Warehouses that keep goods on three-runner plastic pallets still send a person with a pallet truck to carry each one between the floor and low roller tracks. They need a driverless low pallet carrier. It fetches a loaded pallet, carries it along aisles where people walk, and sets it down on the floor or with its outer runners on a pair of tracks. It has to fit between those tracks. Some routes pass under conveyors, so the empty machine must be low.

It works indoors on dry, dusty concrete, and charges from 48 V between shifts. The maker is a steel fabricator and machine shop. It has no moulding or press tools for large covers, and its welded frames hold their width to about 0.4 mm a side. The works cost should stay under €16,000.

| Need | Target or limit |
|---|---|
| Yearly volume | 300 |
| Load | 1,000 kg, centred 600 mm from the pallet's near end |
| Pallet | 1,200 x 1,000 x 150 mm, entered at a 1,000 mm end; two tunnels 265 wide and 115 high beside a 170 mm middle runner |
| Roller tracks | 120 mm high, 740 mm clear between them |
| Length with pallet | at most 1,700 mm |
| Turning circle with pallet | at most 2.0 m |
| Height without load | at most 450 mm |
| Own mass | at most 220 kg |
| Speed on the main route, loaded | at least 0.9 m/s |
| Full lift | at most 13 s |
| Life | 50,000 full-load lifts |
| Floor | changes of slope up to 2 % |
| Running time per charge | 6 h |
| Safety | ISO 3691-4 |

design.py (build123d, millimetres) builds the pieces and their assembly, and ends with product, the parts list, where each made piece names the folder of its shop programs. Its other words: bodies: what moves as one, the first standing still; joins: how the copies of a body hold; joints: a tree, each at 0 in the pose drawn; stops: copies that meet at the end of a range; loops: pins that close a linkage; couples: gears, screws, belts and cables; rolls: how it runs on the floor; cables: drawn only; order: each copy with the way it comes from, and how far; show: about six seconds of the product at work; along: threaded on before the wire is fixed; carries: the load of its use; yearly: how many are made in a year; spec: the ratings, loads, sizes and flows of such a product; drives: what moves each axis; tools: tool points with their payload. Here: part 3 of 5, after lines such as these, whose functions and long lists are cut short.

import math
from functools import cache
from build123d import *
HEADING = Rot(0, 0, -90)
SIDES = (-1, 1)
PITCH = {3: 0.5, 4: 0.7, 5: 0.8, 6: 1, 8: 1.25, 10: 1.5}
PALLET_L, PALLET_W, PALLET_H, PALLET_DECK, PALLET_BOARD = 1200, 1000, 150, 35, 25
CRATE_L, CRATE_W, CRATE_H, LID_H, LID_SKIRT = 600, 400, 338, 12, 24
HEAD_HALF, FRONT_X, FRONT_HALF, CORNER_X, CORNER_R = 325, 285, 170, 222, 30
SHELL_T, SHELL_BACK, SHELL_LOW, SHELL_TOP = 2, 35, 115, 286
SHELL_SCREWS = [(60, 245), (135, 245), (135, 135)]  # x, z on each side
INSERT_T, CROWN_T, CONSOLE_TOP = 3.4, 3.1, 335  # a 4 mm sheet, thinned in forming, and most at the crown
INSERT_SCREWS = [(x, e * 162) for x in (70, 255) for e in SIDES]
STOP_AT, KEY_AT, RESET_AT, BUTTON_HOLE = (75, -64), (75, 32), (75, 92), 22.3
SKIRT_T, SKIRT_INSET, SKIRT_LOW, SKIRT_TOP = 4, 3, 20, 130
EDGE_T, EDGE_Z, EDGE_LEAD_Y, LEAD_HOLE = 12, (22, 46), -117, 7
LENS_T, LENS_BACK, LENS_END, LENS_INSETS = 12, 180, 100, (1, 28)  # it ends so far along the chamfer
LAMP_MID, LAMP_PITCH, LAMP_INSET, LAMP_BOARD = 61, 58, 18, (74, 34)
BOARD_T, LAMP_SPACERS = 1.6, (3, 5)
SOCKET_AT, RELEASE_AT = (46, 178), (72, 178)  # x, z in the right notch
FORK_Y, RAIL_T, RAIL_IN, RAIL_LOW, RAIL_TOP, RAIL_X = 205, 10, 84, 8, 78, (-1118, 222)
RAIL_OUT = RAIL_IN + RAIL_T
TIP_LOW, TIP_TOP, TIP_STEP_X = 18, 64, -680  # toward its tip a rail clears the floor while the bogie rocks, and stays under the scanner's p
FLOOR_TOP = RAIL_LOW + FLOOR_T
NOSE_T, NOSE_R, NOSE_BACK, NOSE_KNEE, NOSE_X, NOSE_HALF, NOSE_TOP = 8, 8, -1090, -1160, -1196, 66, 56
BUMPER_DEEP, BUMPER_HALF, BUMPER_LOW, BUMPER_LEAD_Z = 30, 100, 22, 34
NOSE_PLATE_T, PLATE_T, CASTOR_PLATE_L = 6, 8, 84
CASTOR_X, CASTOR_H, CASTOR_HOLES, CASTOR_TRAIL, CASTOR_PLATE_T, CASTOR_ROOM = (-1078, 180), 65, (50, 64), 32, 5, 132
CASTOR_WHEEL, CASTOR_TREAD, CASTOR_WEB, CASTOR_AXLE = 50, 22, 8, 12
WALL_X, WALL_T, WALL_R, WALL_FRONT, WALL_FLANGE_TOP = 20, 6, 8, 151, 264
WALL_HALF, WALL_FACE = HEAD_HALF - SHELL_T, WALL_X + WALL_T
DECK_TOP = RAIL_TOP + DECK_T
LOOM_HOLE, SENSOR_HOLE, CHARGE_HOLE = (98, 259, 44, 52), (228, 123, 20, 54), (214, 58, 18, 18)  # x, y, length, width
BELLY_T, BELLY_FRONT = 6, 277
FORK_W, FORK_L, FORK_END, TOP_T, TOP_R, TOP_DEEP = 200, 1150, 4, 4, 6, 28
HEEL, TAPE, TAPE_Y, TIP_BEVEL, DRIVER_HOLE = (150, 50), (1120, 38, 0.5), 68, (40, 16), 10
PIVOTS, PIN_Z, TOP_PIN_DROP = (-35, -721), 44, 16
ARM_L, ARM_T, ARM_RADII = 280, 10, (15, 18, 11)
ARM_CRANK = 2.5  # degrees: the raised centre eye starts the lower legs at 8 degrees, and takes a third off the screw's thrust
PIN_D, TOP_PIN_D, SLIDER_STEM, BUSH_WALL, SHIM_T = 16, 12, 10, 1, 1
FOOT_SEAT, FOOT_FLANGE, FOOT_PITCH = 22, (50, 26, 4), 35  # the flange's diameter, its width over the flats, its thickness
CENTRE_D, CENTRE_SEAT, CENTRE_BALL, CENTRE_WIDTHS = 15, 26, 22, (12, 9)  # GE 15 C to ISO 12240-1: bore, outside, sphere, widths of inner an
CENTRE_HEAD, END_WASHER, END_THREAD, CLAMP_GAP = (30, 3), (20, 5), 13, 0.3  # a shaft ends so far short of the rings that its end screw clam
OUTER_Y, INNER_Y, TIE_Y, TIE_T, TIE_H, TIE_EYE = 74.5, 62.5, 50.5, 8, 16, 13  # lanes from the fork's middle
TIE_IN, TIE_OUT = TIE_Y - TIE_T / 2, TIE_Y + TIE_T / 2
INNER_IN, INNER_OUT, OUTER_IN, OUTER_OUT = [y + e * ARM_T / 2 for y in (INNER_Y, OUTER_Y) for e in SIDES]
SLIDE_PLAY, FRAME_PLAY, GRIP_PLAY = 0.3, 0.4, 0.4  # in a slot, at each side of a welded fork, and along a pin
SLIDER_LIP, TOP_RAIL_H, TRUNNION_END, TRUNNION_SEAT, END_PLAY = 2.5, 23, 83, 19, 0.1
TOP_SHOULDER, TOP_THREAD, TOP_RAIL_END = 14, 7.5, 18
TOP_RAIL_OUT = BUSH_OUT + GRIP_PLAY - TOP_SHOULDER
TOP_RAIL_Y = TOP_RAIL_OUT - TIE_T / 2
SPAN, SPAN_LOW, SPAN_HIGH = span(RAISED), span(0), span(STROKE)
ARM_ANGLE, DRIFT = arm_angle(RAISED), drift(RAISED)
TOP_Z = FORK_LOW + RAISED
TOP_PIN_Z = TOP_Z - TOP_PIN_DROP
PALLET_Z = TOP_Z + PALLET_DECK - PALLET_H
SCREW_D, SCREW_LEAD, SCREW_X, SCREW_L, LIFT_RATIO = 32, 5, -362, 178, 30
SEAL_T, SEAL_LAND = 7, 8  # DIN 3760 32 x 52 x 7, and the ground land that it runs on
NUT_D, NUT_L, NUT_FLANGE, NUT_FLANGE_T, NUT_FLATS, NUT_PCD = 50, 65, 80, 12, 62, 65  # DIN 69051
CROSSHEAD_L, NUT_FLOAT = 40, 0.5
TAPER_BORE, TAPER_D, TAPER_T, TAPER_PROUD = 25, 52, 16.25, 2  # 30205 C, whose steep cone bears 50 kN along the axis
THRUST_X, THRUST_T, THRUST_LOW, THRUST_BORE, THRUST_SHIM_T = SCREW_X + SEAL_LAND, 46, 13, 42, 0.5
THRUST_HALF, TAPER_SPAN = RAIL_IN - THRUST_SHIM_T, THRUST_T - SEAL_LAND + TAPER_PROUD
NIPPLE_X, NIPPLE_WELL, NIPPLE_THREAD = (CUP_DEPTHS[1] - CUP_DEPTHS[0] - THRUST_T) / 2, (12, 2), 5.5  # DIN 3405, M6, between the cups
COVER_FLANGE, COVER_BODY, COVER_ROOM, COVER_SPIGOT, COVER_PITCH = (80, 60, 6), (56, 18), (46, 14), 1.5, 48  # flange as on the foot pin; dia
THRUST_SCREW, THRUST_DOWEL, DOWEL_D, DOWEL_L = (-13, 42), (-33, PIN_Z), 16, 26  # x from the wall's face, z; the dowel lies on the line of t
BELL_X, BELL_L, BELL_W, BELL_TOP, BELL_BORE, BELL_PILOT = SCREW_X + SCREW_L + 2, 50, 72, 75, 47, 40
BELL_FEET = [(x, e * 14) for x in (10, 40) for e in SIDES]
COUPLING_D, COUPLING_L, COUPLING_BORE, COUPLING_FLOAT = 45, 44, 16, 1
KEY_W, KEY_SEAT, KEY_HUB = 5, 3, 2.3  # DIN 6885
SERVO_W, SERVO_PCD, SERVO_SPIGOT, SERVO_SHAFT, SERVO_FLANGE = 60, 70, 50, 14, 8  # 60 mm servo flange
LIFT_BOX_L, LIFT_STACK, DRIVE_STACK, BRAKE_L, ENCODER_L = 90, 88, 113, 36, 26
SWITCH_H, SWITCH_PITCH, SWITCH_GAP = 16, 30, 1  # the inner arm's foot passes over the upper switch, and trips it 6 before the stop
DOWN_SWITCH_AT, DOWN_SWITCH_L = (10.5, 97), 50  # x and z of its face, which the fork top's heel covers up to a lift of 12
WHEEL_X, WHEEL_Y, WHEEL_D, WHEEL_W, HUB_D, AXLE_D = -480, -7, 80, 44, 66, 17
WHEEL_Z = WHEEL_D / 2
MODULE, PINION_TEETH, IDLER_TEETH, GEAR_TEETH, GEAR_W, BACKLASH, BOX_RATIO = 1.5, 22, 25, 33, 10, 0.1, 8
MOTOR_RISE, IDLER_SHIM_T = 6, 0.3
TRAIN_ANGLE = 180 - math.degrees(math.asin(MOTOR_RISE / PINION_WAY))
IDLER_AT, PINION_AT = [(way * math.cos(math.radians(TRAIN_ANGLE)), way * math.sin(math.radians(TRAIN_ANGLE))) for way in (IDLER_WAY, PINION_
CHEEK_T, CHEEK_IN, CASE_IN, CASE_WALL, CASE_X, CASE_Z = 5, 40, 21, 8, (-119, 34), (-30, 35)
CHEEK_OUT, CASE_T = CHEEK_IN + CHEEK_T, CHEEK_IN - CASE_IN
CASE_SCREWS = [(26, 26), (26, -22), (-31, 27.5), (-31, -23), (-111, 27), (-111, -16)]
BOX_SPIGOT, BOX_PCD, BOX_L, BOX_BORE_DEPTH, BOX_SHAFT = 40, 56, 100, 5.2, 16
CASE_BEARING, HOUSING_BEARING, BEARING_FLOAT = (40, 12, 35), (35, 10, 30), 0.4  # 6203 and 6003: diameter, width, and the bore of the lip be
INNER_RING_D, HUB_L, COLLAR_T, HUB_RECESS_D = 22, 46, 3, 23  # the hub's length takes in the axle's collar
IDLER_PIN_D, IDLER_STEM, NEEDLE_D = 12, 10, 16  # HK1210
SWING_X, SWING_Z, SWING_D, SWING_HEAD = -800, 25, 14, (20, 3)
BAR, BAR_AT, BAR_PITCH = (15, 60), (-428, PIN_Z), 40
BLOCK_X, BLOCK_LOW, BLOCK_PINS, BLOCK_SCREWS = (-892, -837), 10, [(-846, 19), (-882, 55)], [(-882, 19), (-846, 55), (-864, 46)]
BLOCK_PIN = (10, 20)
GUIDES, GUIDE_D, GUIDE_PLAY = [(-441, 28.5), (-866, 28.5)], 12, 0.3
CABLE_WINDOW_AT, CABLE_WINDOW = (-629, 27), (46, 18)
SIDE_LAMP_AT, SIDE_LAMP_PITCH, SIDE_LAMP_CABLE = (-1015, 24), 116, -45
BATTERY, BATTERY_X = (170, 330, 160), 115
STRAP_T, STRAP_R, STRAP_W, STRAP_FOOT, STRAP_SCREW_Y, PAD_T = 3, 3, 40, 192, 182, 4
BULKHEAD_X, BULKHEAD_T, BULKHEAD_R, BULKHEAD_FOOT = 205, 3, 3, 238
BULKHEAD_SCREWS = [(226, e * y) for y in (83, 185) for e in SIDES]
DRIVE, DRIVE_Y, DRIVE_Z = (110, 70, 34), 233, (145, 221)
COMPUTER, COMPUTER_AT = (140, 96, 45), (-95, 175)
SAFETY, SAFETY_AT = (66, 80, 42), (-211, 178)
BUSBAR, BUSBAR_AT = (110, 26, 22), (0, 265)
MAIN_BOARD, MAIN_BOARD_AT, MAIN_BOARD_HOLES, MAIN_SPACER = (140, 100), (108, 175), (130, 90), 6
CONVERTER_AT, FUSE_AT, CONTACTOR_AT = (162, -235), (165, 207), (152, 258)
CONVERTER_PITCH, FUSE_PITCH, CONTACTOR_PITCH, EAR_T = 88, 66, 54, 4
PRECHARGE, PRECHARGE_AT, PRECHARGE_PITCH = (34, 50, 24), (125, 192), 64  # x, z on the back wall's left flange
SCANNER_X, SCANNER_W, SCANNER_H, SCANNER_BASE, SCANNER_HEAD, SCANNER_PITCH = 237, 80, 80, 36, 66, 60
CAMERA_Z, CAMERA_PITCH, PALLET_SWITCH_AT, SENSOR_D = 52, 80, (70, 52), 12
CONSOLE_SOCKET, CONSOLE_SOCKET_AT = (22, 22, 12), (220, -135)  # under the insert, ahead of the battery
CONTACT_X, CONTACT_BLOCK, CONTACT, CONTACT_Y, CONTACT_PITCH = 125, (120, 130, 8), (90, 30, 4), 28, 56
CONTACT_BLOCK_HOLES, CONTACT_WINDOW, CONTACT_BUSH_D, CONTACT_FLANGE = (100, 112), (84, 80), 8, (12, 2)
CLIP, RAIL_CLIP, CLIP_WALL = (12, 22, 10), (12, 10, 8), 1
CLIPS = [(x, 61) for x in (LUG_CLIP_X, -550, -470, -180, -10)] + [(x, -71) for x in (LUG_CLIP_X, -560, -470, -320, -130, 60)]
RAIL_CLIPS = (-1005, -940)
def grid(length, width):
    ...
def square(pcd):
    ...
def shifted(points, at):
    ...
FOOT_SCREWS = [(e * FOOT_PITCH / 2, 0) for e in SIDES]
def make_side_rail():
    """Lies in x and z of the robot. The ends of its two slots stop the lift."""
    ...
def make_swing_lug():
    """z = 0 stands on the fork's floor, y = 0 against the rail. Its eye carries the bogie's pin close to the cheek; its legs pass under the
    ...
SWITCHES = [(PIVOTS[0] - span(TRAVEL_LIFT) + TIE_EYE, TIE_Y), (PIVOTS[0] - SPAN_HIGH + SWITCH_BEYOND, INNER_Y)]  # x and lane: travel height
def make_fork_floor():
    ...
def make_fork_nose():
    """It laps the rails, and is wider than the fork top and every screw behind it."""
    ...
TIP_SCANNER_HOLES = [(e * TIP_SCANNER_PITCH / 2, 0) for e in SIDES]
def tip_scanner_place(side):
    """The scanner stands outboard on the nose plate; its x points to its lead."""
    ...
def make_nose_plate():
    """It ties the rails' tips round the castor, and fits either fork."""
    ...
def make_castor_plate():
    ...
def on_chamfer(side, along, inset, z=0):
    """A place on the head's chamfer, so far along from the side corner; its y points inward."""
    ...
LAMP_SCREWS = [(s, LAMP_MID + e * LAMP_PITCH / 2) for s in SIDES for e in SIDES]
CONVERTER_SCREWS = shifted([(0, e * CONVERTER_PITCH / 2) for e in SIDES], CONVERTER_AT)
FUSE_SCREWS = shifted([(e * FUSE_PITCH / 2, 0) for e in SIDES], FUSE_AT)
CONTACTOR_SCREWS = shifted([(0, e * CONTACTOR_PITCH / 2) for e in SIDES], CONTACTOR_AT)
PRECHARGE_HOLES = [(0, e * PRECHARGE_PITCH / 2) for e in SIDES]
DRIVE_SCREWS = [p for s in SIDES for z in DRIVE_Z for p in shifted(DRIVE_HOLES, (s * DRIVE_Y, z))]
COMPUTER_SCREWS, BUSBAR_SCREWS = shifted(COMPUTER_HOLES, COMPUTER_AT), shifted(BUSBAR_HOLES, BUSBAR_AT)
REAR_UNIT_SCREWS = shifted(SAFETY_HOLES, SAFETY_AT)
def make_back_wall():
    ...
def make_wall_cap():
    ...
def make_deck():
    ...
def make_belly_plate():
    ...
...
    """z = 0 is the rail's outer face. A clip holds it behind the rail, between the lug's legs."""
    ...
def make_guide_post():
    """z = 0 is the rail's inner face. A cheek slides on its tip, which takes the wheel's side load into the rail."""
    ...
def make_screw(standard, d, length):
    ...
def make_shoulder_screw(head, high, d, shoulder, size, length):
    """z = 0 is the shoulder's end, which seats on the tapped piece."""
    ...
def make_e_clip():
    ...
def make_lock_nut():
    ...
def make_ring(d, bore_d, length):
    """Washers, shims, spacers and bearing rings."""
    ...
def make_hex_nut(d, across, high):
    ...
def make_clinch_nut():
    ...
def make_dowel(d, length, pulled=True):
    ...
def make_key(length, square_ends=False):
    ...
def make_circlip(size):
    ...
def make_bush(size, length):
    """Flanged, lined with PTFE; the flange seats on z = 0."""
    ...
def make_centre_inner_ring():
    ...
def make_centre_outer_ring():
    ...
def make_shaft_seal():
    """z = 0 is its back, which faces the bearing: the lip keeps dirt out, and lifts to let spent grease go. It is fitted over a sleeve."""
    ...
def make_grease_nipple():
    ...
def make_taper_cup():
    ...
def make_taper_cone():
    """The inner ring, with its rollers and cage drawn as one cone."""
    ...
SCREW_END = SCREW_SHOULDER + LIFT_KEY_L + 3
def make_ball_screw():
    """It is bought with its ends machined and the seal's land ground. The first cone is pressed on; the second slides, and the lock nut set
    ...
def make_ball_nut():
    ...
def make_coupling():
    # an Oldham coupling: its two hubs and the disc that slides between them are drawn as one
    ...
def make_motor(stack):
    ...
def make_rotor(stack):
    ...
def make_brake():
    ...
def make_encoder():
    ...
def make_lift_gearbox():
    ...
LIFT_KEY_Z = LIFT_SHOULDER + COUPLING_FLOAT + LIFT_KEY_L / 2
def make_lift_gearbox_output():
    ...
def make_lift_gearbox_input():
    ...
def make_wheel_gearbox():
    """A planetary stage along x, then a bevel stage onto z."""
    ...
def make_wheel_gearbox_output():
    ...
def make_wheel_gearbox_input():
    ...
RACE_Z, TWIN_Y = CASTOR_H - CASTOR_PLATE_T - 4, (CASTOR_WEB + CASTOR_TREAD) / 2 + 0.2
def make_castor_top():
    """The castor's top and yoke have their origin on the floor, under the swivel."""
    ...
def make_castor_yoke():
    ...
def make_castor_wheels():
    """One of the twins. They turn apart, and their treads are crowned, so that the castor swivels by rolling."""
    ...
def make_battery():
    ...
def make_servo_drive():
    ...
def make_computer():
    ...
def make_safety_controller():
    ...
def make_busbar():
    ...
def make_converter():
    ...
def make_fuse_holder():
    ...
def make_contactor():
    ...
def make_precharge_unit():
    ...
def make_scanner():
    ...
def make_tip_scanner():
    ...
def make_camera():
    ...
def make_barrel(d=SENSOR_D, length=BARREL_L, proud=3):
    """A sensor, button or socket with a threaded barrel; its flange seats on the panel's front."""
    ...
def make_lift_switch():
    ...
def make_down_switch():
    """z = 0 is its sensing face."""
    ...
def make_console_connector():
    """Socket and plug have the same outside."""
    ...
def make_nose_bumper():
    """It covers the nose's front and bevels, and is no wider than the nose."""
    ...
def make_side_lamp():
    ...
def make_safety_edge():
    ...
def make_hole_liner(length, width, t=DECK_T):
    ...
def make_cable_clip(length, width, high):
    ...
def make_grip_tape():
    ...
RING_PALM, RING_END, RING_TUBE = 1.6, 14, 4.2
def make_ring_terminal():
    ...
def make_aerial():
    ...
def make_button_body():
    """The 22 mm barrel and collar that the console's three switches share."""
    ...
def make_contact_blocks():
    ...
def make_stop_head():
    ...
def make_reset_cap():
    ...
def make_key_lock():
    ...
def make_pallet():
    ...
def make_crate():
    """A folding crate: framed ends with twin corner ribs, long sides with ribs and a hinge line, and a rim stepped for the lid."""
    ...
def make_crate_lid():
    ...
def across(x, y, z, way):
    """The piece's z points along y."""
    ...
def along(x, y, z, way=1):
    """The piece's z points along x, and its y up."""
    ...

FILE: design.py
def under(x, y, z):
    return Pos(x, y, z) * Rot(180, 0, 0)


def keyed(d, z):
    """A key in the keyway of a shaft along z."""
    return Pos(d / 2 - KEY_SEAT, 0, z) * Rot(0, 90, 0)


# Every screw in the forks and under the head is set with medium thread locker, on its thread only.
SCREWS = {
    "Castor screw": ("ISO4762", 6, 12), "Side lamp screw": ("ISO7380", 3, 8), "Lift switch screw": ("ISO7380", 3, 8),
    "Foot screw": ("ISO10642", 5, 12), "Slider screw": ("ISO7380", 6, 22), "Guide screw": ("ISO7380", 6, 20),
    "Thrust screw": ("ISO7380", 10, 25), "Bell foot screw": ("ISO10642", 4, 12), "Bell screw": ("ISO4762", 5, 55),
    "Motor screw": ("ISO4762", 5, 16), "Case screw": ("ISO10642", 5, 16), "Housing screw": ("ISO10642", 4, 12),
    "Cheek screw": ("ISO10642", 5, 16), "Gearbox screw": ("ISO4762", 5, 10), "Cover screw": ("ISO4762", 5, 16),
    "Skirt screw": ("ISO7380", 6, 10), "Shell screw": ("ISO7380", 5, 8), "Insert screw": ("ISO7380", 4, 8),
    "Lens screw": ("ISO7380", 3, 25), "Camera screw": ("ISO7380", 4, 12), "Drive screw": ("ISO7380", 4, 10),
    "Strap screw": ("ISO4762", 6, 10), "Deck unit screw": ("ISO7380", 4, 8), "Bulkhead screw": ("ISO4762", 5, 8),
    "Computer screw": ("ISO7380", 4, 10), "Rear unit screw": ("ISO7380", 4, 10), "Main board screw": ("ISO7380", 3, 12),
    "Scanner screw": ("ISO7380", 4, 12), "Contact block screw": ("ISO7380", 5, 14), "Contact screw": ("ISO10642", 4, 20),
    "Tip scanner screw": ("ISO10642", 5, 12), "Precharge screw": ("ISO7380", 4, 8), "Busbar screw": ("ISO7380", 4, 10),
    "End screw": ("ISO10642", 8, 16),  # class 10.9, tightened to 30 N m
}

SETS = [(x, e) for x in PIVOTS for e in SIDES]
CARRIAGE_X = PIVOTS[0] - SPAN
MID_Z = PIN_Z + ARM_L / 2 * math.sin(math.radians(ARM_ANGLE + ARM_CRANK))
LIFT_BOX_X = BELL_X + BELL_L
LIFT_MOTOR_X = LIFT_BOX_X + LIFT_BOX_L
PINION_X, MOTOR_Z = WHEEL_X + PINION_AT[0], WHEEL_Z + MOTOR_RISE
WHEEL_MOTOR_X, WHEEL_MOTOR_Y = PINION_X - BOX_L, CASE_IN - SERVO_W / 2

def fork_places(s):
    """The copies of one fork, from its middle plane; its gear case lies outboard."""

    def module(x, z, y=0, way=1):
        return across(WHEEL_X + x, s * y, WHEEL_Z + z, s * way)

    def turn(angle):
        return Rot(0, 0, -s * angle)

    hand = "Left" if s > 0 else "Right"
    axle, idler = module(0, 0) * turn(TRAIN_ANGLE), module(*IDLER_AT) * turn(TRAIN_ANGLE)
    pinion = module(*PINION_AT) * turn(TRAIN_ANGLE + 180 / PINION_TEETH)
    wheel_motor = along(WHEEL_MOTOR_X, s * WHEEL_MOTOR_Y, MOTOR_Z) * Rot(0, 0, 90 - 90 * s)
    lift_motor = along(LIFT_MOTOR_X, 0, PIN_Z, -1) * Rot(0, 0, 90 + 90 * s)
    screw, lift_box = along(SCREW_X, 0, PIN_Z), along(LIFT_BOX_X, 0, PIN_Z, -1) * Rot(0, 0, 180)
    tapers = [along(SCREW_X - TAPER_T, 0, PIN_Z), along(SCREW_X - TAPER_SPAN + TAPER_T, 0, PIN_Z, -1)]
    nut = along(CARRIAGE_X - CROSSHEAD_L / 2, 0, PIN_Z)
    tops, sliders = [(x + DRIFT, e) for x, e in SETS], [(x - SPAN - DRIFT, e) for x, e in SETS]
    faces = (OUTER_IN, INNER_IN)
    bearings = {"Housing bearing": module(0, 0, WHEEL_Y - HUB_L / 2, -1), "Case bearing": module(0, 0, WHEEL_Y + HUB_L / 2)}
    switches = [Pos(x, -s * y, FLOOR_TOP) for x, y in SWITCHES]
    centres = [across(x - SPAN / 2, e * INNER_Y, MID_Z, -e) for x, e in SETS]
    ends = [*[at * Pos(0, 0, CENTRE_WIDTHS[0] / 2) for at in centres], module(0, 0, -CHEEK_IN, -1)]
    cover = along(THRUST_X - THRUST_T, 0, PIN_Z, -1)
    lamp = across(SIDE_LAMP_AT[0], s * RAIL_OUT, SIDE_LAMP_AT[1], s)
    return {
        "Side rail": [across(0, e * (RAIL_IN + RAIL_T / 2), 0, -1) for e in SIDES],
        "Fork floor": [Pos(0, 0, RAIL_LOW)],
        "Fork nose": [Pos()],
        "Nose plate": [Pos(0, 0, TIP_LOW)],
        "Nose bumper": [Pos()],
        "Bumper lead bush": [along(NOSE_X, 0, BUMPER_LEAD_Z)],
        "Swing lug": [Pos(SWING_X, e * RAIL_IN, FLOOR_TOP) * Rot(0, 0, 90 - 90 * e) for e in SIDES],
        "Tip plate": [Pos(0, 0, CASTOR_H)],
        "Castor plate": [Pos(CASTOR_X[1], 0, CASTOR_H)],
        "Castor top": [Pos(x, 0, 0) for x in CASTOR_X],
        "Castor yoke": [Pos(x, 0, 0) for x in CASTOR_X],
        "Castor wheels": [across(x - CASTOR_TRAIL, e * TWIN_Y, CASTOR_WHEEL / 2, e) for x in CASTOR_X for e in SIDES],
        "Castor screw": [under(x + dx, y, CASTOR_H - CASTOR_PLATE_T) for x in CASTOR_X for dx, y in grid(*CASTOR_HOLES)],
        "Tip scanner": [tip_scanner_place(s)],
        "Tip scanner screw": [tip_scanner_place(s) * under(*at, -NOSE_PLATE_T) for at in TIP_SCANNER_HOLES],
        "Side lamp": [lamp],
        "Side lamp screw": [lamp * Pos(e * SIDE_LAMP_PITCH / 2, 0, 2) for e in SIDES],
        "Lamp lead bush": [across(SIDE_LAMP_AT[0] + SIDE_LAMP_CABLE, s * RAIL_IN, SIDE_LAMP_AT[1], s)],
        "Lift switch": switches,
        "Lift switch screw": [at * Pos(e * SWITCH_PITCH / 2, 0, EAR_T) for at in switches for e in SIDES],
        "Cable clip": [Pos(x, s * y, FLOOR_TOP) for x, y in CLIPS],
        "Rail clip": [across(x, e * RAIL_IN, SIDE_LAMP_AT[1], -e) for x in RAIL_CLIPS for e in SIDES],
        "Fork top": [Pos(0, 0, TOP_Z - TAPE[2])],
        "Grip tape": [Pos(FORK_END - FORK_L / 2, e * TAPE_Y, TOP_Z) for e in SIDES],
        "Top rail": [across(x, e * TOP_RAIL_Y, TOP_PIN_Z, -1) for x, e in tops[:2]],
        "Rear top rail": [across(x, e * TOP_RAIL_Y, TOP_PIN_Z, -1) for x, e in tops[2:]],
        "Outer arm": [across(x, e * OUTER_Y, PIN_Z, -1) * Rot(0, 180, 0) * Rot(0, 0, ARM_ANGLE) for x, e in SETS],
        "Inner arm": [across(x - SPAN, e * INNER_Y, PIN_Z, -1) * Rot(0, 0, ARM_ANGLE) for x, e in SETS],
        "Foot bush": [across(x - k * SPAN, e * faces[k], PIN_Z, e) for k in (0, 1) for x, e in SETS],
        "Centre bearing outer ring": centres,
        "Centre bearing inner ring": centres,
        "Top bush": [across(x, e * INNER_OUT, TOP_PIN_Z, e) for x, e in tops[:2]],
        "Foot shim": [across(x, e * OUTER_IN, PIN_Z, -e) for x, e in SETS],
        "Centre shim": [across(x - SPAN / 2, e * OUTER_IN, MID_Z, -e) for x, e in SETS],
        "Foot pin": [across(x, e * RAIL_OUT, PIN_Z, -e) for x, e in SETS],
        "Foot screw": [across(x + dx, e * (RAIL_OUT + FOOT_FLANGE[2]), PIN_Z, e) for x, e in SETS for dx, _ in FOOT_SCREWS],
        "Foot circlip": [across(x, e * (RAIL_OUT - FOOT_GRIP), PIN_Z, -e) * Rot(0, 0, 90 - 90 * e) for x, e in SETS],
        "Centre pin": [across(x - SPAN / 2, e * OUTER_OUT, MID_Z, -e) for x, e in SETS],
        "End washer": ends,
        "End screw": [at * Pos(0, 0, END_WASHER[1]) for at in ends],
        "Top pin": [across(x, e * TOP_RAIL_OUT, TOP_PIN_Z, e) for x, e in tops[:2]],
        "Float pin": [across(x, e * INNER_OUT, TOP_PIN_Z, -e) for x, e in tops[2:]],
        "Float slider": [across(x, e * (TOP_RAIL_OUT + SLIDE_PLAY), TOP_PIN_Z, e) for x, e in tops[2:]],
        "Upper slider": [across(x, e * TOP_RAIL_Y, TOP_PIN_Z, e) for x, e in sliders],
        "Slider pin": [across(x, e * SLIDER_PIN_Y, TOP_PIN_Z, e) for x, e in sliders],
        "Slider spacer": [across(x, e * OUTER_IN, TOP_PIN_Z, -e) for x, e in sliders],
        "Crosshead": [along(CARRIAGE_X, 0, PIN_Z)],
        "Trunnion": [across(CARRIAGE_X, e * TIE_IN, PIN_Z, e) for e in SIDES],
        "Cross shaft": [across(PIVOTS[1] - SPAN, 0, PIN_Z, 1)],
        "Tie bar": [across(sum(PIVOTS) / 2 - SPAN, e * TIE_Y, PIN_Z, -1) for e in SIDES],
        "Trunnion spacer": [across(x - SPAN, e * TIE_OUT, PIN_Z, e) for x, e in SETS],
        "Lower slider": [across(x - SPAN, e * SLIDER_IN, PIN_Z, e) for x, e in SETS],
        "Slider screw": [across(x - SPAN, e * (RAIL_OUT + FRAME_PLAY + SLIDER_LIP), PIN_Z, e) for x, e in SETS],
        "Ball screw": [screw],
        "Ball nut": [nut],
        "Ball nut screw": [nut * under(x, y, 0) for x, y in square(NUT_PCD)],
        "Taper bearing cup": tapers,
        "Taper bearing cone": tapers,
        "Lock nut": [tapers[1] * Pos(0, 0, TAPER_T)],
        "Thrust wall": [along(THRUST_X, 0, PIN_Z)],
        "Thrust seal": [along(THRUST_X - SEAL_T, 0, PIN_Z)],
        "Grease nipple": [Pos(THRUST_X + NIPPLE_X, 0, RAIL_TOP - NIPPLE_WELL[1])],
        "Thrust cover": [cover],
        "Cover screw": [cover * Pos(x, y, COVER_FLANGE[2]) for x, y in COVER_SCREWS],
        "Thrust screw": [across(THRUST_X + THRUST_SCREW[0], e * RAIL_OUT, THRUST_SCREW[1], e) for e in SIDES],
        "Thrust dowel": [across(THRUST_X + THRUST_DOWEL[0], e * RAIL_OUT, THRUST_DOWEL[1], -e) for e in SIDES],
        "Thrust shim": [across(THRUST_X, e * (RAIL_IN + THRUST_HALF) / 2, 0, -1) for e in SIDES],
        "Bell housing": [along(BELL_X, 0, PIN_Z)],
        "Bell foot screw": [under(BELL_X + x, y, RAIL_LOW) for x, y in BELL_FEET],
        "Bell screw": [along(BELL_X + BELL_COUNTERBORE, y, PIN_Z + z, -1) for y, z in square(SERVO_PCD)],
        "Coupling": [along(BELL_X + COUPLING_FLOAT, 0, PIN_Z)],
        "Lift key": [screw * keyed(COUPLING_BORE, SCREW_END - 2 - LIFT_KEY_L / 2), lift_box * keyed(COUPLING_BORE, LIFT_KEY_Z)],
        "Lift gearbox": [lift_box],
        "Lift gearbox output": [lift_box],
        "Lift gearbox input": [lift_motor],
        "Lift motor": [lift_motor],
        "Lift motor rotor": [lift_motor],
        "Lift motor brake": [lift_motor * Pos(0, 0, -LIFT_STACK)],
        "Lift motor encoder": [lift_motor * Pos(0, 0, -LIFT_STACK - BRAKE_L)],
        "Motor screw": [at * under(x, y, -SERVO_FLANGE) for at in (lift_motor, wheel_motor) for x, y in square(SERVO_PCD)],
        f"{hand} gear cheek": [across(WHEEL_X, s * (CHEEK_IN + CHEEK_T / 2), WHEEL_Z, -1)],
        f"{hand} bearing cheek": [across(WHEEL_X, -s * (CHEEK_IN + CHEEK_T / 2), WHEEL_Z, -1)],
        f"{hand} gear case": [module(0, 0, CASE_IN)],
        "Case screw": [module(x, z, CHEEK_OUT) for x, z in CASE_SCREWS],
        "Bearing housing": [bearings["Housing bearing"]],
        "Housing screw": [module(x, z, -CHEEK_OUT, -1) for x, z in HOUSING_SCREWS],
        "Cheek screw": [module(x, z, e * CHEEK_OUT, e) for e in SIDES for x, z in CHEEK_SCREWS],
        **{f"{name} {ring} ring": [at] for name, at in bearings.items() for ring in ("outer", "inner")},
        "Axle": [axle],
        "Wheel hub": [axle * Pos(0, 0, WHEEL_Y)],
        "Tyre": [axle * Pos(0, 0, WHEEL_Y)],
        "Wheel key": [axle * keyed(AXLE_D, WHEEL_Y)],
        "Wheel gear": [axle],
        "Gear key": [axle * keyed(AXLE_D, GEAR_OUT - GEAR_KEY_L / 2)],
        "Pinion key": [pinion * keyed(BOX_SHAFT, GEAR_OUT - PINION_KEY_L / 2)],
        "Idler": [idler],
        "Idler pin": [module(*IDLER_AT, GEAR_IN)],
        "Needle bearing cup": [module(*IDLER_AT, GEAR_OUT - GEAR_W)],
        "Needle bearing needles": [module(*IDLER_AT, GEAR_OUT - GEAR_W)],
        "Idler shim": [module(*IDLER_AT, y) for y in (GEAR_IN, CHEEK_IN - IDLER_SHIM_T)],
        "Pinion": [pinion],
        "Wheel gearbox": [module(*PINION_AT, CASE_IN)],
        "Wheel gearbox output": [pinion * Pos(0, 0, CASE_IN)],
        "Wheel gearbox input": [wheel_motor],
        "Gearbox screw": [module(x, z, GEAR_IN - BOX_BORE_DEPTH) for x, z in shifted(square(BOX_PCD), PINION_AT)],
        "Wheel motor": [wheel_motor],
        "Wheel motor rotor": [wheel_motor],
        "Wheel motor brake": [wheel_motor * Pos(0, 0, -DRIVE_STACK)],
        "Wheel motor encoder": [wheel_motor * Pos(0, 0, -DRIVE_STACK - BRAKE_L)],
        "Nose bar": [across(BAR_AT[0], 0, BAR_AT[1], 1)],
        "Swing block": [across(0, 0, 0, -1)],
        "Block pin": [across(x, e * (CHEEK_OUT - BLOCK_PIN[1]), z, e) for e in SIDES for x, z in BLOCK_PINS],
        "Cheek liner": [across(CABLE_WINDOW_AT[0], s * CHEEK_OUT, CABLE_WINDOW_AT[1], -s)],
        "Swing bush": [across(SWING_X, e * CHEEK_IN, SWING_Z, e) for e in SIDES],
        "Swing pin": [across(SWING_X, e * RAIL_OUT, SWING_Z, -e) for e in SIDES],
        "Swing clip": [across(SWING_X, e * (RAIL_IN - GRIP_PLAY), SWING_Z, -e) * Rot(0, 0, -90 * e) for e in SIDES],
        "Guide post": [across(x, e * RAIL_IN, z, -e) for x, z in GUIDES for e in SIDES],
        "Guide screw": [across(x, e * RAIL_OUT, z, e) for x, z in GUIDES for e in SIDES],
    }


BULKHEAD_FACE, BELLY_TOP, CONTACT_Z = BULKHEAD_X + BULKHEAD_T, SKIRT_LOW + BELLY_T, SKIRT_LOW - CONTACT_BLOCK[2]
LAMP_BOARD_Z, AERIAL_AT, PAD_Z, NUT_H = DECK_TOP + LAMP_SPACERS[0], (215, -85), 199, 3.2
BUSH_TOP = SKIRT_LOW + CONTACT_FLANGE[1]
BUTTONS = {"Stop button": STOP_AT, "Key switch": KEY_AT, "Reset button": RESET_AT}
CRATES = [Pos(-CRATE_W * (k + 0.5), (CRATE_L - PALLET_W) / 2, PALLET_Z + PALLET_H) * Rot(0, 0, 90) for k in range(3)]
CRATES += [Pos(-CRATE_L * (k + 0.5), (PALLET_W - CRATE_W) / 2, PALLET_Z + PALLET_H) for k in range(2)]
AT = {
    "Back wall": [Pos()],
    "Wall cap": [Pos()],
    "Deck": [Pos(0, 0, RAIL_TOP)],
    "Belly plate": [Pos(0, 0, SKIRT_LOW)],
    "Skirt lug": [lug.location for lug in SKIRT_LUGS],
    "Skirt": [Pos()],
    "Bumper band": [Pos()],
    "Skirt screw": [lug.location * Pos(x, y, SKIRT_T) for lug in SKIRT_LUGS for x, y in LUG_HOLES],
    "Safety edge": [Pos()],
    "Edge lead bush": [along(FRONT_X - SKIRT_INSET, EDGE_LEAD_Y, sum(EDGE_Z) / 2, -1)],
    "Shell wall": [Pos()],
    "Left shoulder": [Pos()],
    "Right shoulder": [Pos()],
    "Shell screw": [across(x, s * HEAD_HALF, z, s) for s in SIDES for x, z in SHELL_SCREWS],
    "Clinch nut": [under(x, y, SHELL_TOP - SHELL_T) for x, y in INSERT_SCREWS],
    "Top insert": [Pos(0, 0, SHELL_TOP)],
    "Insert screw": [Pos(x, y, SHELL_TOP + INSERT_T) for x, y in INSERT_SCREWS],
    "Aerial": [Pos(*AERIAL_AT, SHELL_TOP)],
    "Console socket": [Pos(*CONSOLE_SOCKET_AT, SHELL_TOP)],
    "Console plug": [Pos(*CONSOLE_SOCKET_AT, SHELL_TOP - CONSOLE_SOCKET[2])],
    **{f"{name} {part}": [Pos(*at, CONSOLE_TOP)] for name, at in BUTTONS.items() for part in ("body", "contacts", "head")},
    **{f"{name} nut": [under(*at, CONSOLE_TOP - CROWN_T)] for name, at in BUTTONS.items()},
    "Corner lens": [under(0, 0, LENS_Z + LENS_T), Pos(0, 0, LENS_Z)],
    "Lamp board": [on_chamfer(s, LAMP_MID, LAMP_INSET, LAMP_BOARD_Z) for s in SIDES],
    "Lamp board spacer": [on_chamfer(s, way, LAMP_INSET, DECK_TOP) for s, way in LAMP_SCREWS],
    "Lens spacer": [on_chamfer(s, way, LAMP_INSET, LAMP_BOARD_Z + BOARD_T) for s, way in LAMP_SCREWS],
    "Lens screw": [on_chamfer(s, way, LAMP_INSET, LENS_Z + LENS_T) for s, way in LAMP_SCREWS],
    "Pendant socket": [across(SOCKET_AT[0], -WALL_HALF, SOCKET_AT[1], -1)],
    "Pendant socket nut": [across(SOCKET_AT[0], WALL_T - WALL_HALF, SOCKET_AT[1], 1)],
    "Brake release button": [across(RELEASE_AT[0], -WALL_HALF, RELEASE_AT[1], -1)],
    "Brake release nut": [across(RELEASE_AT[0], WALL_T - WALL_HALF, RELEASE_AT[1], 1)],
    "Pallet switch": [along(WALL_X, e * PALLET_SWITCH_AT[0], PALLET_SWITCH_AT[1], -1) for e in SIDES],
    "Pallet switch nut": [along(WALL_FACE, e * PALLET_SWITCH_AT[0], PALLET_SWITCH_AT[1]) for e in SIDES],
    "Down switch": [along(DOWN_SWITCH_AT[0], s * FORK_Y, DOWN_SWITCH_AT[1]) for s in SIDES],
    "Down switch nut": [along(x, s * FORK_Y, DOWN_SWITCH_AT[1], way) for x, way in ((WALL_X, -1), (WALL_FACE, 1)) for s in SIDES],
    "Camera": [along(WALL_FACE, 0, CAMERA_Z)],
    "Camera screw": [along(WALL_X, e * CAMERA_PITCH / 2, CAMERA_Z, -1) for e in SIDES],
    "Servo drive": [along(WALL_FACE, s * DRIVE_Y, z) for s in SIDES for z in DRIVE_Z],
    "Drive screw": [along(WALL_FACE + EAR_T, y, z) for y, z in DRIVE_SCREWS],
    "Battery": [Pos(BATTERY_X, 0, DECK_TOP)],
    "Battery pad": [Pos(BATTERY_X, 0, DECK_TOP + BATTERY[2]),
                    *[along(x, 0, PAD_Z, way) * Rot(0, 0, 90) for x, way in ((WALL_FACE, 1), (BULKHEAD_X, -1))]],
    "Battery strap": [Pos(BATTERY_X, 0, DECK_TOP)],
    "Strap screw": [Pos(BATTERY_X, e * STRAP_SCREW_Y, DECK_TOP + STRAP_T) for e in SIDES],
    "Converter": [Pos(*CONVERTER_AT, DECK_TOP)],
    "Fuse holder": [Pos(*FUSE_AT, DECK_TOP)],
    "Contactor": [Pos(*CONTACTOR_AT, DECK_TOP)],
    "Deck unit screw": [Pos(x, y, DECK_TOP + EAR_T) for x, y in CONVERTER_SCREWS + FUSE_SCREWS + CONTACTOR_SCREWS],
    "Precharge unit": [across(PRECHARGE_AT[0], WALL_HALF - WALL_T, PRECHARGE_AT[1], -1)],
    "Precharge screw": [across(x, WALL_HALF - WALL_T - EAR_T, z, -1) for x, z in shifted(PRECHARGE_HOLES, PRECHARGE_AT)],
    "Loom hole liner": [Pos(LOOM_HOLE[0], s * LOOM_HOLE[1], RAIL_TOP) for s in SIDES],
    "Sensor hole liner": [Pos(SENSOR_HOLE[0], s * SENSOR_HOLE[1], RAIL_TOP) for s in SIDES],
    "Charge hole liner": [Pos(CHARGE_HOLE[0], s * CHARGE_HOLE[1], RAIL_TOP) for s in SIDES],
    "Bulkhead": [Pos()],
    "Bulkhead screw": [Pos(x, y, DECK_TOP + BULKHEAD_T) for x, y in BULKHEAD_SCREWS],
    "Computer": [along(BULKHEAD_FACE, *COMPUTER_AT)],
    "Computer screw": [along(BULKHEAD_FACE + EAR_T, y, z) for y, z in COMPUTER_SCREWS],
    "Safety controller": [along(BULKHEAD_X, *SAFETY_AT, -1)],
    "Busbar": [along(BULKHEAD_FACE, *BUSBAR_AT)],
    "Busbar screw": [along(BULKHEAD_FACE + EAR_T, y, z) for y, z in BUSBAR_SCREWS],
    "Rear unit screw": [along(BULKHEAD_X - EAR_T, y, z, -1) for y, z in REAR_UNIT_SCREWS],
    "Bulkhead nut": [along(BULKHEAD_X, y, z, -1) for y, z in COMPUTER_SCREWS + BUSBAR_SCREWS] + [along(BULKHEAD_FACE, y, z) for y, z in REAR_UNIT_SCREWS],
    "Main board": [along(BULKHEAD_FACE + MAIN_SPACER, *MAIN_BOARD_AT)],
    "Main board spacer": [along(BULKHEAD_FACE, y, z) for y, z in shifted(grid(*MAIN_BOARD_HOLES), MAIN_BOARD_AT)],
    "Main board screw": [along(BULKHEAD_FACE + MAIN_SPACER + BOARD_T, y, z) for y, z in shifted(grid(*MAIN_BOARD_HOLES), MAIN_BOARD_AT)],
    "Scanner": [Pos(SCANNER_X, 0, BELLY_TOP)],
    "Scanner screw": [under(SCANNER_X + x, y, SKIRT_LOW) for x, y in grid(SCANNER_PITCH, SCANNER_PITCH)],
    "Contact block": [Pos(CONTACT_X, 0, CONTACT_Z)],
    "Contact block screw": [under(CONTACT_X + x, y, CONTACT_Z) for x, y in grid(*CONTACT_BLOCK_HOLES)],
    "Charging contact": [Pos(CONTACT_X, e * CONTACT_Y, CONTACT_Z - CONTACT[2]) for e in SIDES],
    "Contact screw": [under(CONTACT_X + x, y, CONTACT_Z - CONTACT[2]) for x, y in CONTACT_SCREWS],
    "Contact bush": [Pos(CONTACT_X + x, y, CONTACT_Z) for x, y in CONTACT_SCREWS],
    "Contact nut": [Pos(CONTACT_X + x, y, BUSH_TOP + RING_PALM * (x < 0)) for x, y in CONTACT_SCREWS],
    "Ring terminal": [Pos(CONTACT_X + x, y, BUSH_TOP) for x, y in CONTACT_SCREWS if x < 0],
    "Pallet": [Pos(-PALLET_L / 2, 0, PALLET_Z)],
    "Crate": CRATES,
    "Crate lid": [at * Pos(0, 0, CRATE_H) for at in CRATES],
}
FORK_COPIES = {s: {} for s in SIDES}
for fork_side in SIDES:
    for piece, fork_copies in fork_places(fork_side).items():
        earlier = AT.setdefault(piece, [])
        FORK_COPIES[fork_side][piece] = [f"{piece}-{len(earlier) + k + 1}" for k in range(len(fork_copies))]
        earlier += [Pos(0, fork_side * FORK_Y, 0) * at for at in fork_copies]


def places(name):
    return [HEADING * at for at in AT[name]]


if __name__ == "__main__":
    assembly = Compound(children=[
        *[at * make_back_wall() for at in places("Back wall")],  # Back wall
        *[at * make_wall_cap() for at in places("Wall cap")],  # Wall cap
        *[at * make_deck() for at in places("Deck")],  # Deck
        *[at * make_belly_plate() for at in places("Belly plate")],  # Belly plate
        *[at * make_skirt_lug() for at in places("Skirt lug")],  # Skirt lug
        *[at * make_skirt() for at in places("Skirt")],  # Skirt
        *[at * make_bumper_band() for at in places("Bumper band")],  # Bumper band
        *[at * make_screw(*SCREWS["Skirt screw"]) for at in places("Skirt screw")],  # Skirt screw
        *[at * make_safety_edge() for at in places("Safety edge")],  # Safety edge
        *[at * make_ring(LEAD_HOLE, 4.2, SKIRT_T) for at in places("Edge lead bush")],  # Edge lead bush
        *[at * make_shell_wall() for at in places("Shell wall")],  # Shell wall
        *[at * make_left_shoulder() for at in places("Left shoulder")],  # Left shoulder
        *[at * make_right_shoulder() for at in places("Right shoulder")],  # Right shoulder
        *[at * make_screw(*SCREWS["Shell screw"]) for at in places("Shell screw")],  # Shell screw
        *[at * make_clinch_nut() for at in places("Clinch nut")],  # Clinch nut
        *[at * make_top_insert() for at in places("Top insert")],  # Top insert
        *[at * make_screw(*SCREWS["Insert screw"]) for at in places("Insert screw")],  # Insert screw
        *[at * make_aerial() for at in places("Aerial")],  # Aerial
        *[at * make_console_connector() for at in places("Console socket")],  # Console socket
        *[at * make_console_connector() for at in places("Console plug")],  # Console plug
        *[at * make_button_body() for at in places("Stop button body")],  # Stop button body
        *[at * make_contact_blocks() for at in places("Stop button contacts")],  # Stop button contacts
        *[at * make_stop_head() for at in places("Stop button head")],  # Stop button head
        *[at * make_button_body() for at in places("Key switch body")],  # Key switch body
        *[at * make_contact_blocks() for at in places("Key switch contacts")],  # Key switch contacts
        *[at * make_key_lock() for at in places("Key switch head")],  # Key switch head
        *[at * make_button_body() for at in places("Reset button body")],  # Reset button body
        *[at * make_contact_blocks() for at in places("Reset button contacts")],  # Reset button contacts
        *[at * make_reset_cap() for at in places("Reset button head")],  # Reset button head
        *[at * make_ring(29, 22, 6) for at in places("Stop button nut")],  # Stop button nut
        *[at * make_ring(29, 22, 6) for at in places("Key switch nut")],  # Key switch nut
        *[at * make_ring(29, 22, 6) for at in places("Reset button nut")],  # Reset button nut
        *[at * make_corner_lens() for at in places("Corner lens")],  # Corner lens
        *[at * make_lamp_board() for at in places("Lamp board")],  # Lamp board
        *[at * make_ring(6, 3.2, LAMP_SPACERS[0]) for at in places("Lamp board spacer")],  # Lamp board spacer
        *[at * make_ring(6, 3.2, LAMP_SPACERS[1]) for at in places("Lens spacer")],  # Lens spacer
        *[at * make_screw(*SCREWS["Lens screw"]) for at in places("Lens screw")],  # Lens screw
        *[at * make_barrel(16, 12, 12) for at in places("Pendant socket")],  # Pendant socket
        *[at * make_hex_nut(16, 19, 3) for at in places("Pendant socket nut")],  # Pendant socket nut
        *[at * make_barrel(SENSOR_D, 14, 4) for at in places("Brake release button")],  # Brake release button
        *[at * make_hex_nut(SENSOR_D, 14, 3) for at in places("Brake release nut")],  # Brake release nut
        *[at * make_barrel() for at in places("Pallet switch")],  # Pallet switch
        *[at * make_hex_nut(SENSOR_D, 17, 4) for at in places("Pallet switch nut")],  # Pallet switch nut
        *[at * make_down_switch() for at in places("Down switch")],  # Down switch
        *[at * make_hex_nut(SENSOR_D, 17, 4) for at in places("Down switch nut")],  # Down switch nut
        *[at * make_camera() for at in places("Camera")],  # Camera
        *[at * make_screw(*SCREWS["Camera screw"]) for at in places("Camera screw")],  # Camera screw
        *[at * make_servo_drive() for at in places("Servo drive")],  # Servo drive
        *[at * make_screw(*SCREWS["Drive screw"]) for at in places("Drive screw")],  # Drive screw
        *[at * make_battery() for at in places("Battery")],  # Battery
        *[at * make_battery_pad() for at in places("Battery pad")],  # Battery pad
        *[at * make_battery_strap() for at in places("Battery strap")],  # Battery strap
        *[at * make_screw(*SCREWS["Strap screw"]) for at in places("Strap screw")],  # Strap screw
        *[at * make_converter() for at in places("Converter")],  # Converter
        *[at * make_fuse_holder() for at in places("Fuse holder")],  # Fuse holder
        *[at * make_contactor() for at in places("Contactor")],  # Contactor
        *[at * make_screw(*SCREWS["Deck unit screw"]) for at in places("Deck unit screw")],  # Deck unit screw
        *[at * make_precharge_unit() for at in places("Precharge unit")],  # Precharge unit
        *[at * make_screw(*SCREWS["Precharge screw"]) for at in places("Precharge screw")],  # Precharge screw
        *[at * make_hole_liner(*LOOM_HOLE[2:]) for at in places("Loom hole liner")],  # Loom hole liner
        *[at * make_hole_liner(*SENSOR_HOLE[2:]) for at in places("Sensor hole liner")],  # Sensor hole liner
        *[at * make_hole_liner(*CHARGE_HOLE[2:]) for at in places("Charge hole liner")],  # Charge hole liner
        *[at * make_bulkhead() for at in places("Bulkhead")],  # Bulkhead
        *[at * make_screw(*SCREWS["Bulkhead screw"]) for at in places("Bulkhead screw")],  # Bulkhead screw
        *[at * make_computer() for at in places("Computer")],  # Computer
        *[at * make_screw(*SCREWS["Computer screw"]) for at in places("Computer screw")],  # Computer screw
        *[at * make_safety_controller() for at in places("Safety controller")],  # Safety controller
        *[at * make_busbar() for at in places("Busbar")],  # Busbar
        *[at * make_screw(*SCREWS["Busbar screw"]) for at in places("Busbar screw")],  # Busbar screw
        *[at * make_screw(*SCREWS["Rear unit screw"]) for at in places("Rear unit screw")],  # Rear unit screw
        *[at * make_clinch_nut() for at in places("Bulkhead nut")],  # Bulkhead nut

        *[at * make_main_board() for at in places("Main board")],  # Main board
        *[at * make_ring(6, 3.2, MAIN_SPACER) for at in places("Main board spacer")],  # Main board spacer
        *[at * make_screw(*SCREWS["Main board screw"]) for at in places("Main board screw")],  # Main board screw
        *[at * make_scanner() for at in places("Scanner")],  # Scanner
        *[at * make_screw(*SCREWS["Scanner screw"]) for at in places("Scanner screw")],  # Scanner screw
        *[at * make_contact_block() for at in places("Contact block")],  # Contact block
        *[at * make_screw(*SCREWS["Contact block screw"]) for at in places("Contact block screw")],  # Contact block screw
        *[at * make_charging_contact() for at in places("Charging contact")],  # Charging contact
        *[at * make_screw(*SCREWS["Contact screw"]) for at in places("Contact screw")],  # Contact screw
        *[at * make_contact_bush() for at in places("Contact bush")],  # Contact bush
        *[at * make_hex_nut(4, 7, NUT_H) for at in places("Contact nut")],  # Contact nut
        *[at * make_ring_terminal() for at in places("Ring terminal")],  # Ring terminal
        *[at * make_pallet() for at in places("Pallet")],  # Pallet
        *[at * make_crate() for at in places("Crate")],  # Crate
        *[at * make_crate_lid() for at in places("Crate lid")],  # Crate lid
        *[at * make_side_rail() for at in places("Side rail")],  # Side rail
        *[at * make_fork_floor() for at in places("Fork floor")],  # Fork floor
        *[at * make_fork_nose() for at in places("Fork nose")],  # Fork nose
        *[at * make_nose_plate() for at in places("Nose plate")],  # Nose plate
        *[at * make_nose_bumper() for at in places("Nose bumper")],  # Nose bumper
        *[at * make_ring(LEAD_HOLE, 4.2, NOSE_T) for at in places("Bumper lead bush")],  # Bumper lead bush
        *[at * make_swing_lug() for at in places("Swing lug")],  # Swing lug
        *[at * make_tip_plate() for at in places("Tip plate")],  # Tip plate
        *[at * make_castor_plate() for at in places("Castor plate")],  # Castor plate
        *[at * make_castor_top() for at in places("Castor top")],  # Castor top
        *[at * make_castor_yoke() for at in places("Castor yoke")],  # Castor yoke
        *[at * make_castor_wheels() for at in places("Castor wheels")],  # Castor wheels
        *[at * make_screw(*SCREWS["Castor screw"]) for at in places("Castor screw")],  # Castor screw
        *[at * make_tip_scanner() for at in places("Tip scanner")],  # Tip scanner
        *[at * make_screw(*SCREWS["Tip scanner screw"]) for at in places("Tip scanner screw")],  # Tip scanner screw
        *[at * make_side_lamp() for at in places("Side lamp")],  # Side lamp
        *[at * make_screw(*SCREWS["Side lamp screw"]) for at in places("Side lamp screw")],  # Side lamp screw
        *[at * make_ring(LEAD_HOLE, 4.2, SKIRT_T) for at in places("Lamp lead bush")],  # Lamp lead bush
        *[at * make_lift_switch() for at in places("Lift switch")],  # Lift switch
        *[at * make_screw(*SCREWS["Lift switch screw"]) for at in places("Lift switch screw")],  # Lift switch screw
        *[at * make_cable_clip(*CLIP) for at in places("Cable clip")],  # Cable clip
        *[at * make_cable_clip(*RAIL_CLIP) for at in places("Rail clip")],  # Rail clip
        *[at * make_fork_top() for at in places("Fork top")],  # Fork top
        *[at * make_grip_tape() for at in places("Grip tape")],  # Grip tape
        *[at * make_top_rail() for at in places("Top rail")],  # Top rail
        *[at * make_rear_top_rail() for at in places("Rear top rail")],  # Rear top rail
        *[at * make_outer_arm() for at in places("Outer arm")],  # Outer arm
        *[at * make_inner_arm() for at in places("Inner arm")],  # Inner arm
        *[at * make_ring(PIN_D + 2 * BUSH_WALL, PIN_D, ARM_T) for at in places("Foot bush")],  # Foot bush
        *[at * make_centre_outer_ring() for at in places("Centre bearing outer ring")],  # Centre bearing outer ring
        *[at * make_centre_inner_ring() for at in places("Centre bearing inner ring")],  # Centre bearing inner ring
        *[at * make_bush(TOP_PIN_D, 9) for at in places("Top bush")],  # Top bush
        *[at * make_ring(22, PIN_D + 0.1, SHIM_T) for at in places("Foot shim")],  # Foot shim
        *[at * make_ring(21, CENTRE_D + 0.1, SHIM_T) for at in places("Centre shim")],  # Centre shim
        *[at * make_foot_pin() for at in places("Foot pin")],  # Foot pin
        *[at * make_screw(*SCREWS["Foot screw"]) for at in places("Foot screw")],  # Foot screw
        *[at * make_circlip(PIN_D) for at in places("Foot circlip")],  # Foot circlip
        *[at * make_centre_pin() for at in places("Centre pin")],  # Centre pin
        *[at * make_end_washer() for at in places("End washer")],  # End washer
        *[at * make_screw(*SCREWS["End screw"]) for at in places("End screw")],  # End screw
        *[at * make_shoulder_screw(18, 4, TOP_PIN_D, TOP_SHOULDER, 8, TOP_THREAD) for at in places("Top pin")],  # Top pin
        *[at * make_float_pin() for at in places("Float pin")],  # Float pin
        *[at * make_float_slider() for at in places("Float slider")],  # Float slider
        *[at * make_upper_slider() for at in places("Upper slider")],  # Upper slider
        *[at * make_slider_pin() for at in places("Slider pin")],  # Slider pin
        *[at * make_slider_spacer() for at in places("Slider spacer")],  # Slider spacer
        *[at * make_crosshead() for at in places("Crosshead")],  # Crosshead
        *[at * make_trunnion() for at in places("Trunnion")],  # Trunnion
        *[at * make_cross_shaft() for at in places("Cross shaft")],  # Cross shaft
        *[at * make_tie_bar() for at in places("Tie bar")],  # Tie bar
        *[at * make_trunnion_spacer() for at in places("Trunnion spacer")],  # Trunnion spacer
        *[at * make_lower_slider() for at in places("Lower slider")],  # Lower slider
        *[at * make_screw(*SCREWS["Slider screw"]) for at in places("Slider screw")],  # Slider screw
        *[at * make_ball_screw() for at in places("Ball screw")],  # Ball screw
        *[at * make_ball_nut() for at in places("Ball nut")],  # Ball nut
        *[at * make_shoulder_screw(13, 5.5, 8, NUT_FLANGE_T + END_PLAY, 6, 11) for at in places("Ball nut screw")],  # Ball nut screw
        *[at * make_taper_cup() for at in places("Taper bearing cup")],  # Taper bearing cup
        *[at * make_taper_cone() for at in places("Taper bearing cone")],  # Taper bearing cone
        *[at * make_lock_nut() for at in places("Lock nut")],  # Lock nut
        *[at * make_thrust_wall() for at in places("Thrust wall")],  # Thrust wall
        *[at * make_shaft_seal() for at in places("Thrust seal")],  # Thrust seal
        *[at * make_grease_nipple() for at in places("Grease nipple")],  # Grease nipple
        *[at * make_thrust_cover() for at in places("Thrust cover")],  # Thrust cover
        *[at * make_screw(*SCREWS["Cover screw"]) for at in places("Cover screw")],  # Cover screw
        *[at * make_screw(*SCREWS["Thrust screw"]) for at in places("Thrust screw")],  # Thrust screw
        *[at * make_dowel(DOWEL_D, DOWEL_L) for at in places("Thrust dowel")],  # Thrust dowel
        *[at * make_thrust_shim() for at in places("Thrust shim")],  # Thrust shim
        *[at * make_bell_housing() for at in places("Bell housing")],  # Bell housing
        *[at * make_screw(*SCREWS["Bell foot screw"]) for at in places("Bell foot screw")],  # Bell foot screw
        *[at * make_screw(*SCREWS["Bell screw"]) for at in places("Bell screw")],  # Bell screw
        *[at * make_coupling() for at in places("Coupling")],  # Coupling
        *[at * make_key(LIFT_KEY_L) for at in places("Lift key")],  # Lift key
        *[at * make_lift_gearbox() for at in places("Lift gearbox")],  # Lift gearbox
        *[at * make_lift_gearbox_output() for at in places("Lift gearbox output")],  # Lift gearbox output
        *[at * make_lift_gearbox_input() for at in places("Lift gearbox input")],  # Lift gearbox input
        *[at * make_motor(LIFT_STACK) for at in places("Lift motor")],  # Lift motor
        *[at * make_rotor(LIFT_STACK) for at in places("Lift motor rotor")],  # Lift motor rotor
        *[at * make_brake() for at in places("Lift motor brake")],  # Lift motor brake
        *[at * make_encoder() for at in places("Lift motor encoder")],  # Lift motor encoder
        *[at * make_screw(*SCREWS["Motor screw"]) for at in places("Motor screw")],  # Motor screw
        *[at * make_right_gear_cheek() for at in places("Right gear cheek")],  # Right gear cheek
        *[at * make_right_bearing_cheek() for at in places("Right bearing cheek")],  # Right bearing cheek
        *[at * make_right_gear_case() for at in places("Right gear case")],  # Right gear case
        *[at * make_screw(*SCREWS["Case screw"]) for at in places("Case screw")],  # Case screw
        *[at * make_bearing_housing() for at in places("Bearing housing")],  # Bearing housing
        *[at * make_screw(*SCREWS["Housing screw"]) for at in places("Housing screw")],  # Housing screw
        *[at * make_screw(*SCREWS["Cheek screw"]) for at in places("Cheek screw")],  # Cheek screw
        *[at * make_ring(CASE_BEARING[0], 24.5, CASE_BEARING[1]) for at in places("Case bearing outer ring")],  # Case bearing outer ring
        *[at * make_ring(24.4, AXLE_D, CASE_BEARING[1]) for at in places("Case bearing inner ring")],  # Case bearing inner ring
        *[at * make_ring(HOUSING_BEARING[0], 22.9, HOUSING_BEARING[1]) for at in places("Housing bearing outer ring")],  # Housing bearing outer ring
        *[at * make_ring(22.8, AXLE_D, HOUSING_BEARING[1]) for at in places("Housing bearing inner ring")],  # Housing bearing inner ring
        *[at * make_axle() for at in places("Axle")],  # Axle
        *[at * make_wheel_hub() for at in places("Wheel hub")],  # Wheel hub
        *[at * make_tyre() for at in places("Tyre")],  # Tyre
        *[at * make_key(WHEEL_KEY_L) for at in places("Wheel key")],  # Wheel key
        *[at * make_wheel_gear() for at in places("Wheel gear")],  # Wheel gear
        *[at * make_key(GEAR_KEY_L, True) for at in places("Gear key")],  # Gear key
        *[at * make_key(PINION_KEY_L, True) for at in places("Pinion key")],  # Pinion key
        *[at * make_idler() for at in places("Idler")],  # Idler
        *[at * make_idler_pin() for at in places("Idler pin")],  # Idler pin
        *[at * make_ring(NEEDLE_D, NEEDLE_D - 1, GEAR_W) for at in places("Needle bearing cup")],  # Needle bearing cup
        *[at * make_ring(NEEDLE_D - 1.06, IDLER_PIN_D, GEAR_W) for at in places("Needle bearing needles")],  # Needle bearing needles
        *[at * make_ring(18, IDLER_PIN_D + 0.1, IDLER_SHIM_T) for at in places("Idler shim")],  # Idler shim
        *[at * make_pinion() for at in places("Pinion")],  # Pinion
        *[at * make_wheel_gearbox() for at in places("Wheel gearbox")],  # Wheel gearbox
        *[at * make_wheel_gearbox_output() for at in places("Wheel gearbox output")],  # Wheel gearbox output
        *[at * make_wheel_gearbox_input() for at in places("Wheel gearbox input")],  # Wheel gearbox input
        *[at * make_screw(*SCREWS["Gearbox screw"]) for at in places("Gearbox screw")],  # Gearbox screw
        *[at * make_motor(DRIVE_STACK) for at in places("Wheel motor")],  # Wheel motor
        *[at * make_rotor(DRIVE_STACK) for at in places("Wheel motor rotor")],  # Wheel motor rotor
        *[at * make_brake() for at in places("Wheel motor brake")],  # Wheel motor brake
        *[at * make_encoder() for at in places("Wheel motor encoder")],  # Wheel motor encoder
        *[at * make_nose_bar() for at in places("Nose bar")],  # Nose bar
        *[at * make_swing_block() for at in places("Swing block")],  # Swing block
        *[at * make_dowel(*BLOCK_PIN, False) for at in places("Block pin")],  # Block pin
        *[at * make_hole_liner(*CABLE_WINDOW, CHEEK_T) for at in places("Cheek liner")],  # Cheek liner
        *[at * make_ring(SWING_D + 2 * BUSH_WALL, SWING_D, CHEEK_T) for at in places("Swing bush")],  # Swing bush
        *[at * make_swing_pin() for at in places("Swing pin")],  # Swing pin
        *[at * make_e_clip() for at in places("Swing clip")],  # Swing clip
        *[at * make_guide_post() for at in places("Guide post")],  # Guide post
        *[at * make_screw(*SCREWS["Guide screw"]) for at in places("Guide screw")],  # Guide screw
        *[at * make_left_gear_cheek() for at in places("Left gear cheek")],  # Left gear cheek
        *[at * make_left_bearing_cheek() for at in places("Left bearing cheek")],  # Left bearing cheek
        *[at * make_left_gear_case() for at in places("Left gear case")],  # Left gear case
    ])


# ---------------------------------------------------------------- the product
def made(material, finish, *names):
    return {name: {"folder": name.lower().replace(" ", "_"), "material": material, "finish": finish} for name in names}


def bought(text, material, finish, **grams):
    return {name.replace("_", " "): {"bought": text, "material": material, "finish": finish, "grams": g} for name, g in grams.items()}


def thread(d, start, end, male=False, pitch=None):
    return {"male": male, "d": d, "pitch": pitch or PITCH[d], "from": list(start), "to": list(end)}


def threads(d, points, z0, z1):
    return [thread(d, (x, y, z0), (x, y, z1)) for x, y in points]


BLACK, WHITE = "#151517 paint", "#f2f2ee paint"
S235, S355, QT_STEEL = "mild steel S235", "structural steel S355", "alloy steel 42CrMo4"
LIFT_MOTOR = "servo motor 48 V 400 W, 1.27 N m, 3000 rpm, 60 flange, with 24 V 2 N m spring brake and absolute encoder"
WHEEL_MOTOR = "servo motor 48 V 600 W, 1.9 N m, 3000 rpm, 60 flange, with 24 V 2 N m spring brake and safety sin/cos encoder, PL d"
CASTOR = "low twin-wheel swivel castor, crowned 50 x 22 polyurethane, 65 high, 32 trail, 300 kg"
pieces = {
    **made(S355, BLACK, "Side rail", "Swing lug", "Fork top", "Top rail", "Rear top rail"),
    **made(S235, BLACK, "Fork floor", "Fork nose", "Nose plate", "Castor plate", "Back wall", "Wall cap", "Deck", "Belly plate", "Skirt lug", "Skirt", "Bumper band"),
    **made("steel DC01", WHITE, "Shell wall", "Left shoulder", "Right shoulder"),
    **made("ABS", "#121214 plastic", "Top insert"),
    **made("acrylic", "#ff2a30 plastic", "Corner lens"),
    **made("FR4", "green", "Lamp board", "Main board"),
    **made("galvanised steel DX51D", "zinc steel", "Bulkhead"),
    **made(S235, BLACK, "Battery strap"),  # coated, as it lifts out beside the battery's posts
    **made("foam", "black foam", "Battery pad"),
    **made("acetal (POM)", "black plastic", "Contact block"),
    **made("copper", "copper", "Charging contact"),
    **made("brass C360", "brass", "Contact bush"),
    **made(S355, "zinc steel", "Tie bar", "Swing block", "Tip plate"),
    **made(QT_STEEL, "zinc steel", "Left gear cheek", "Right gear cheek", "Left bearing cheek", "Right bearing cheek"),
    **made(S235, "zinc steel", "Nose bar"),
    **made("stainless steel 304", "stainless steel", "Thrust shim"),
    **made(QT_STEEL, "blackened steel", "Outer arm", "Inner arm", "Foot pin", "Centre pin", "Slider pin", "Trunnion", "Cross shaft", "Axle", "Swing pin", "Float pin",
           "End washer", "Crosshead", "Thrust wall"),
    **made("free-cutting steel 11SMnPb30", "zinc steel", "Trunnion spacer", "Slider spacer"),
    **made("phosphor bronze", "bronze", "Lower slider", "Upper slider", "Float slider", "Guide post"),
    **made("steel C45", "grey paint", "Wheel hub"),
    **made("steel C45", "blackened steel", "Thrust cover"),
    **made("aluminium 6061-T6", "aluminium", "Bell housing", "Left gear case", "Right gear case", "Bearing housing"),
    **made("case-hardening steel 16MnCr5", "ground steel", "Pinion", "Idler", "Wheel gear", "Idler pin"),
    **made("TPU", "#e8a21a plastic", "Tyre"),
    **{name: {"bought": f"{standard} M{d}x{length}"} for name, (standard, d, length) in SCREWS.items()},
    "Contact nut": {"bought": "ISO4032 M4"},
    "Swing clip": {"bought": "DIN6799 12"},
    "Clinch nut": {"bought": "CLINCH M4"},
    "Bulkhead nut": {"bought": "CLINCH M4"},
    **{f"{name} bearing {ring} ring": {"bought": f"BEARING {number}"} for name, number in (("Case", 6203), ("Housing", 6003)) for ring in ("outer", "inner")},  # sealed, C3
    **bought("low-head shoulder screw, hardened, shoulder 12 x 14, thread M8", "alloy steel", "blackened steel", Top_pin=22),
    **bought("shoulder screw ISO 7379, shoulder 8 x 12, thread M6", "alloy steel", "blackened steel", Ball_nut_screw=12),
    **bought("self-locking slotted shaft nut M25 x 1.5, 38 x 10", "steel", "zinc steel", Lock_nut=45),  # set for 0 to 0.05 of end play
    **bought("hardened dowel pin 10 m6 x 20, steel, ISO 8734", "bearing steel 100Cr6", "ground steel", Block_pin=12),
    **bought("shim ring 12 x 18 x 0.3, steel, DIN 988", "spring steel", "bright steel", Idler_shim=0.3),
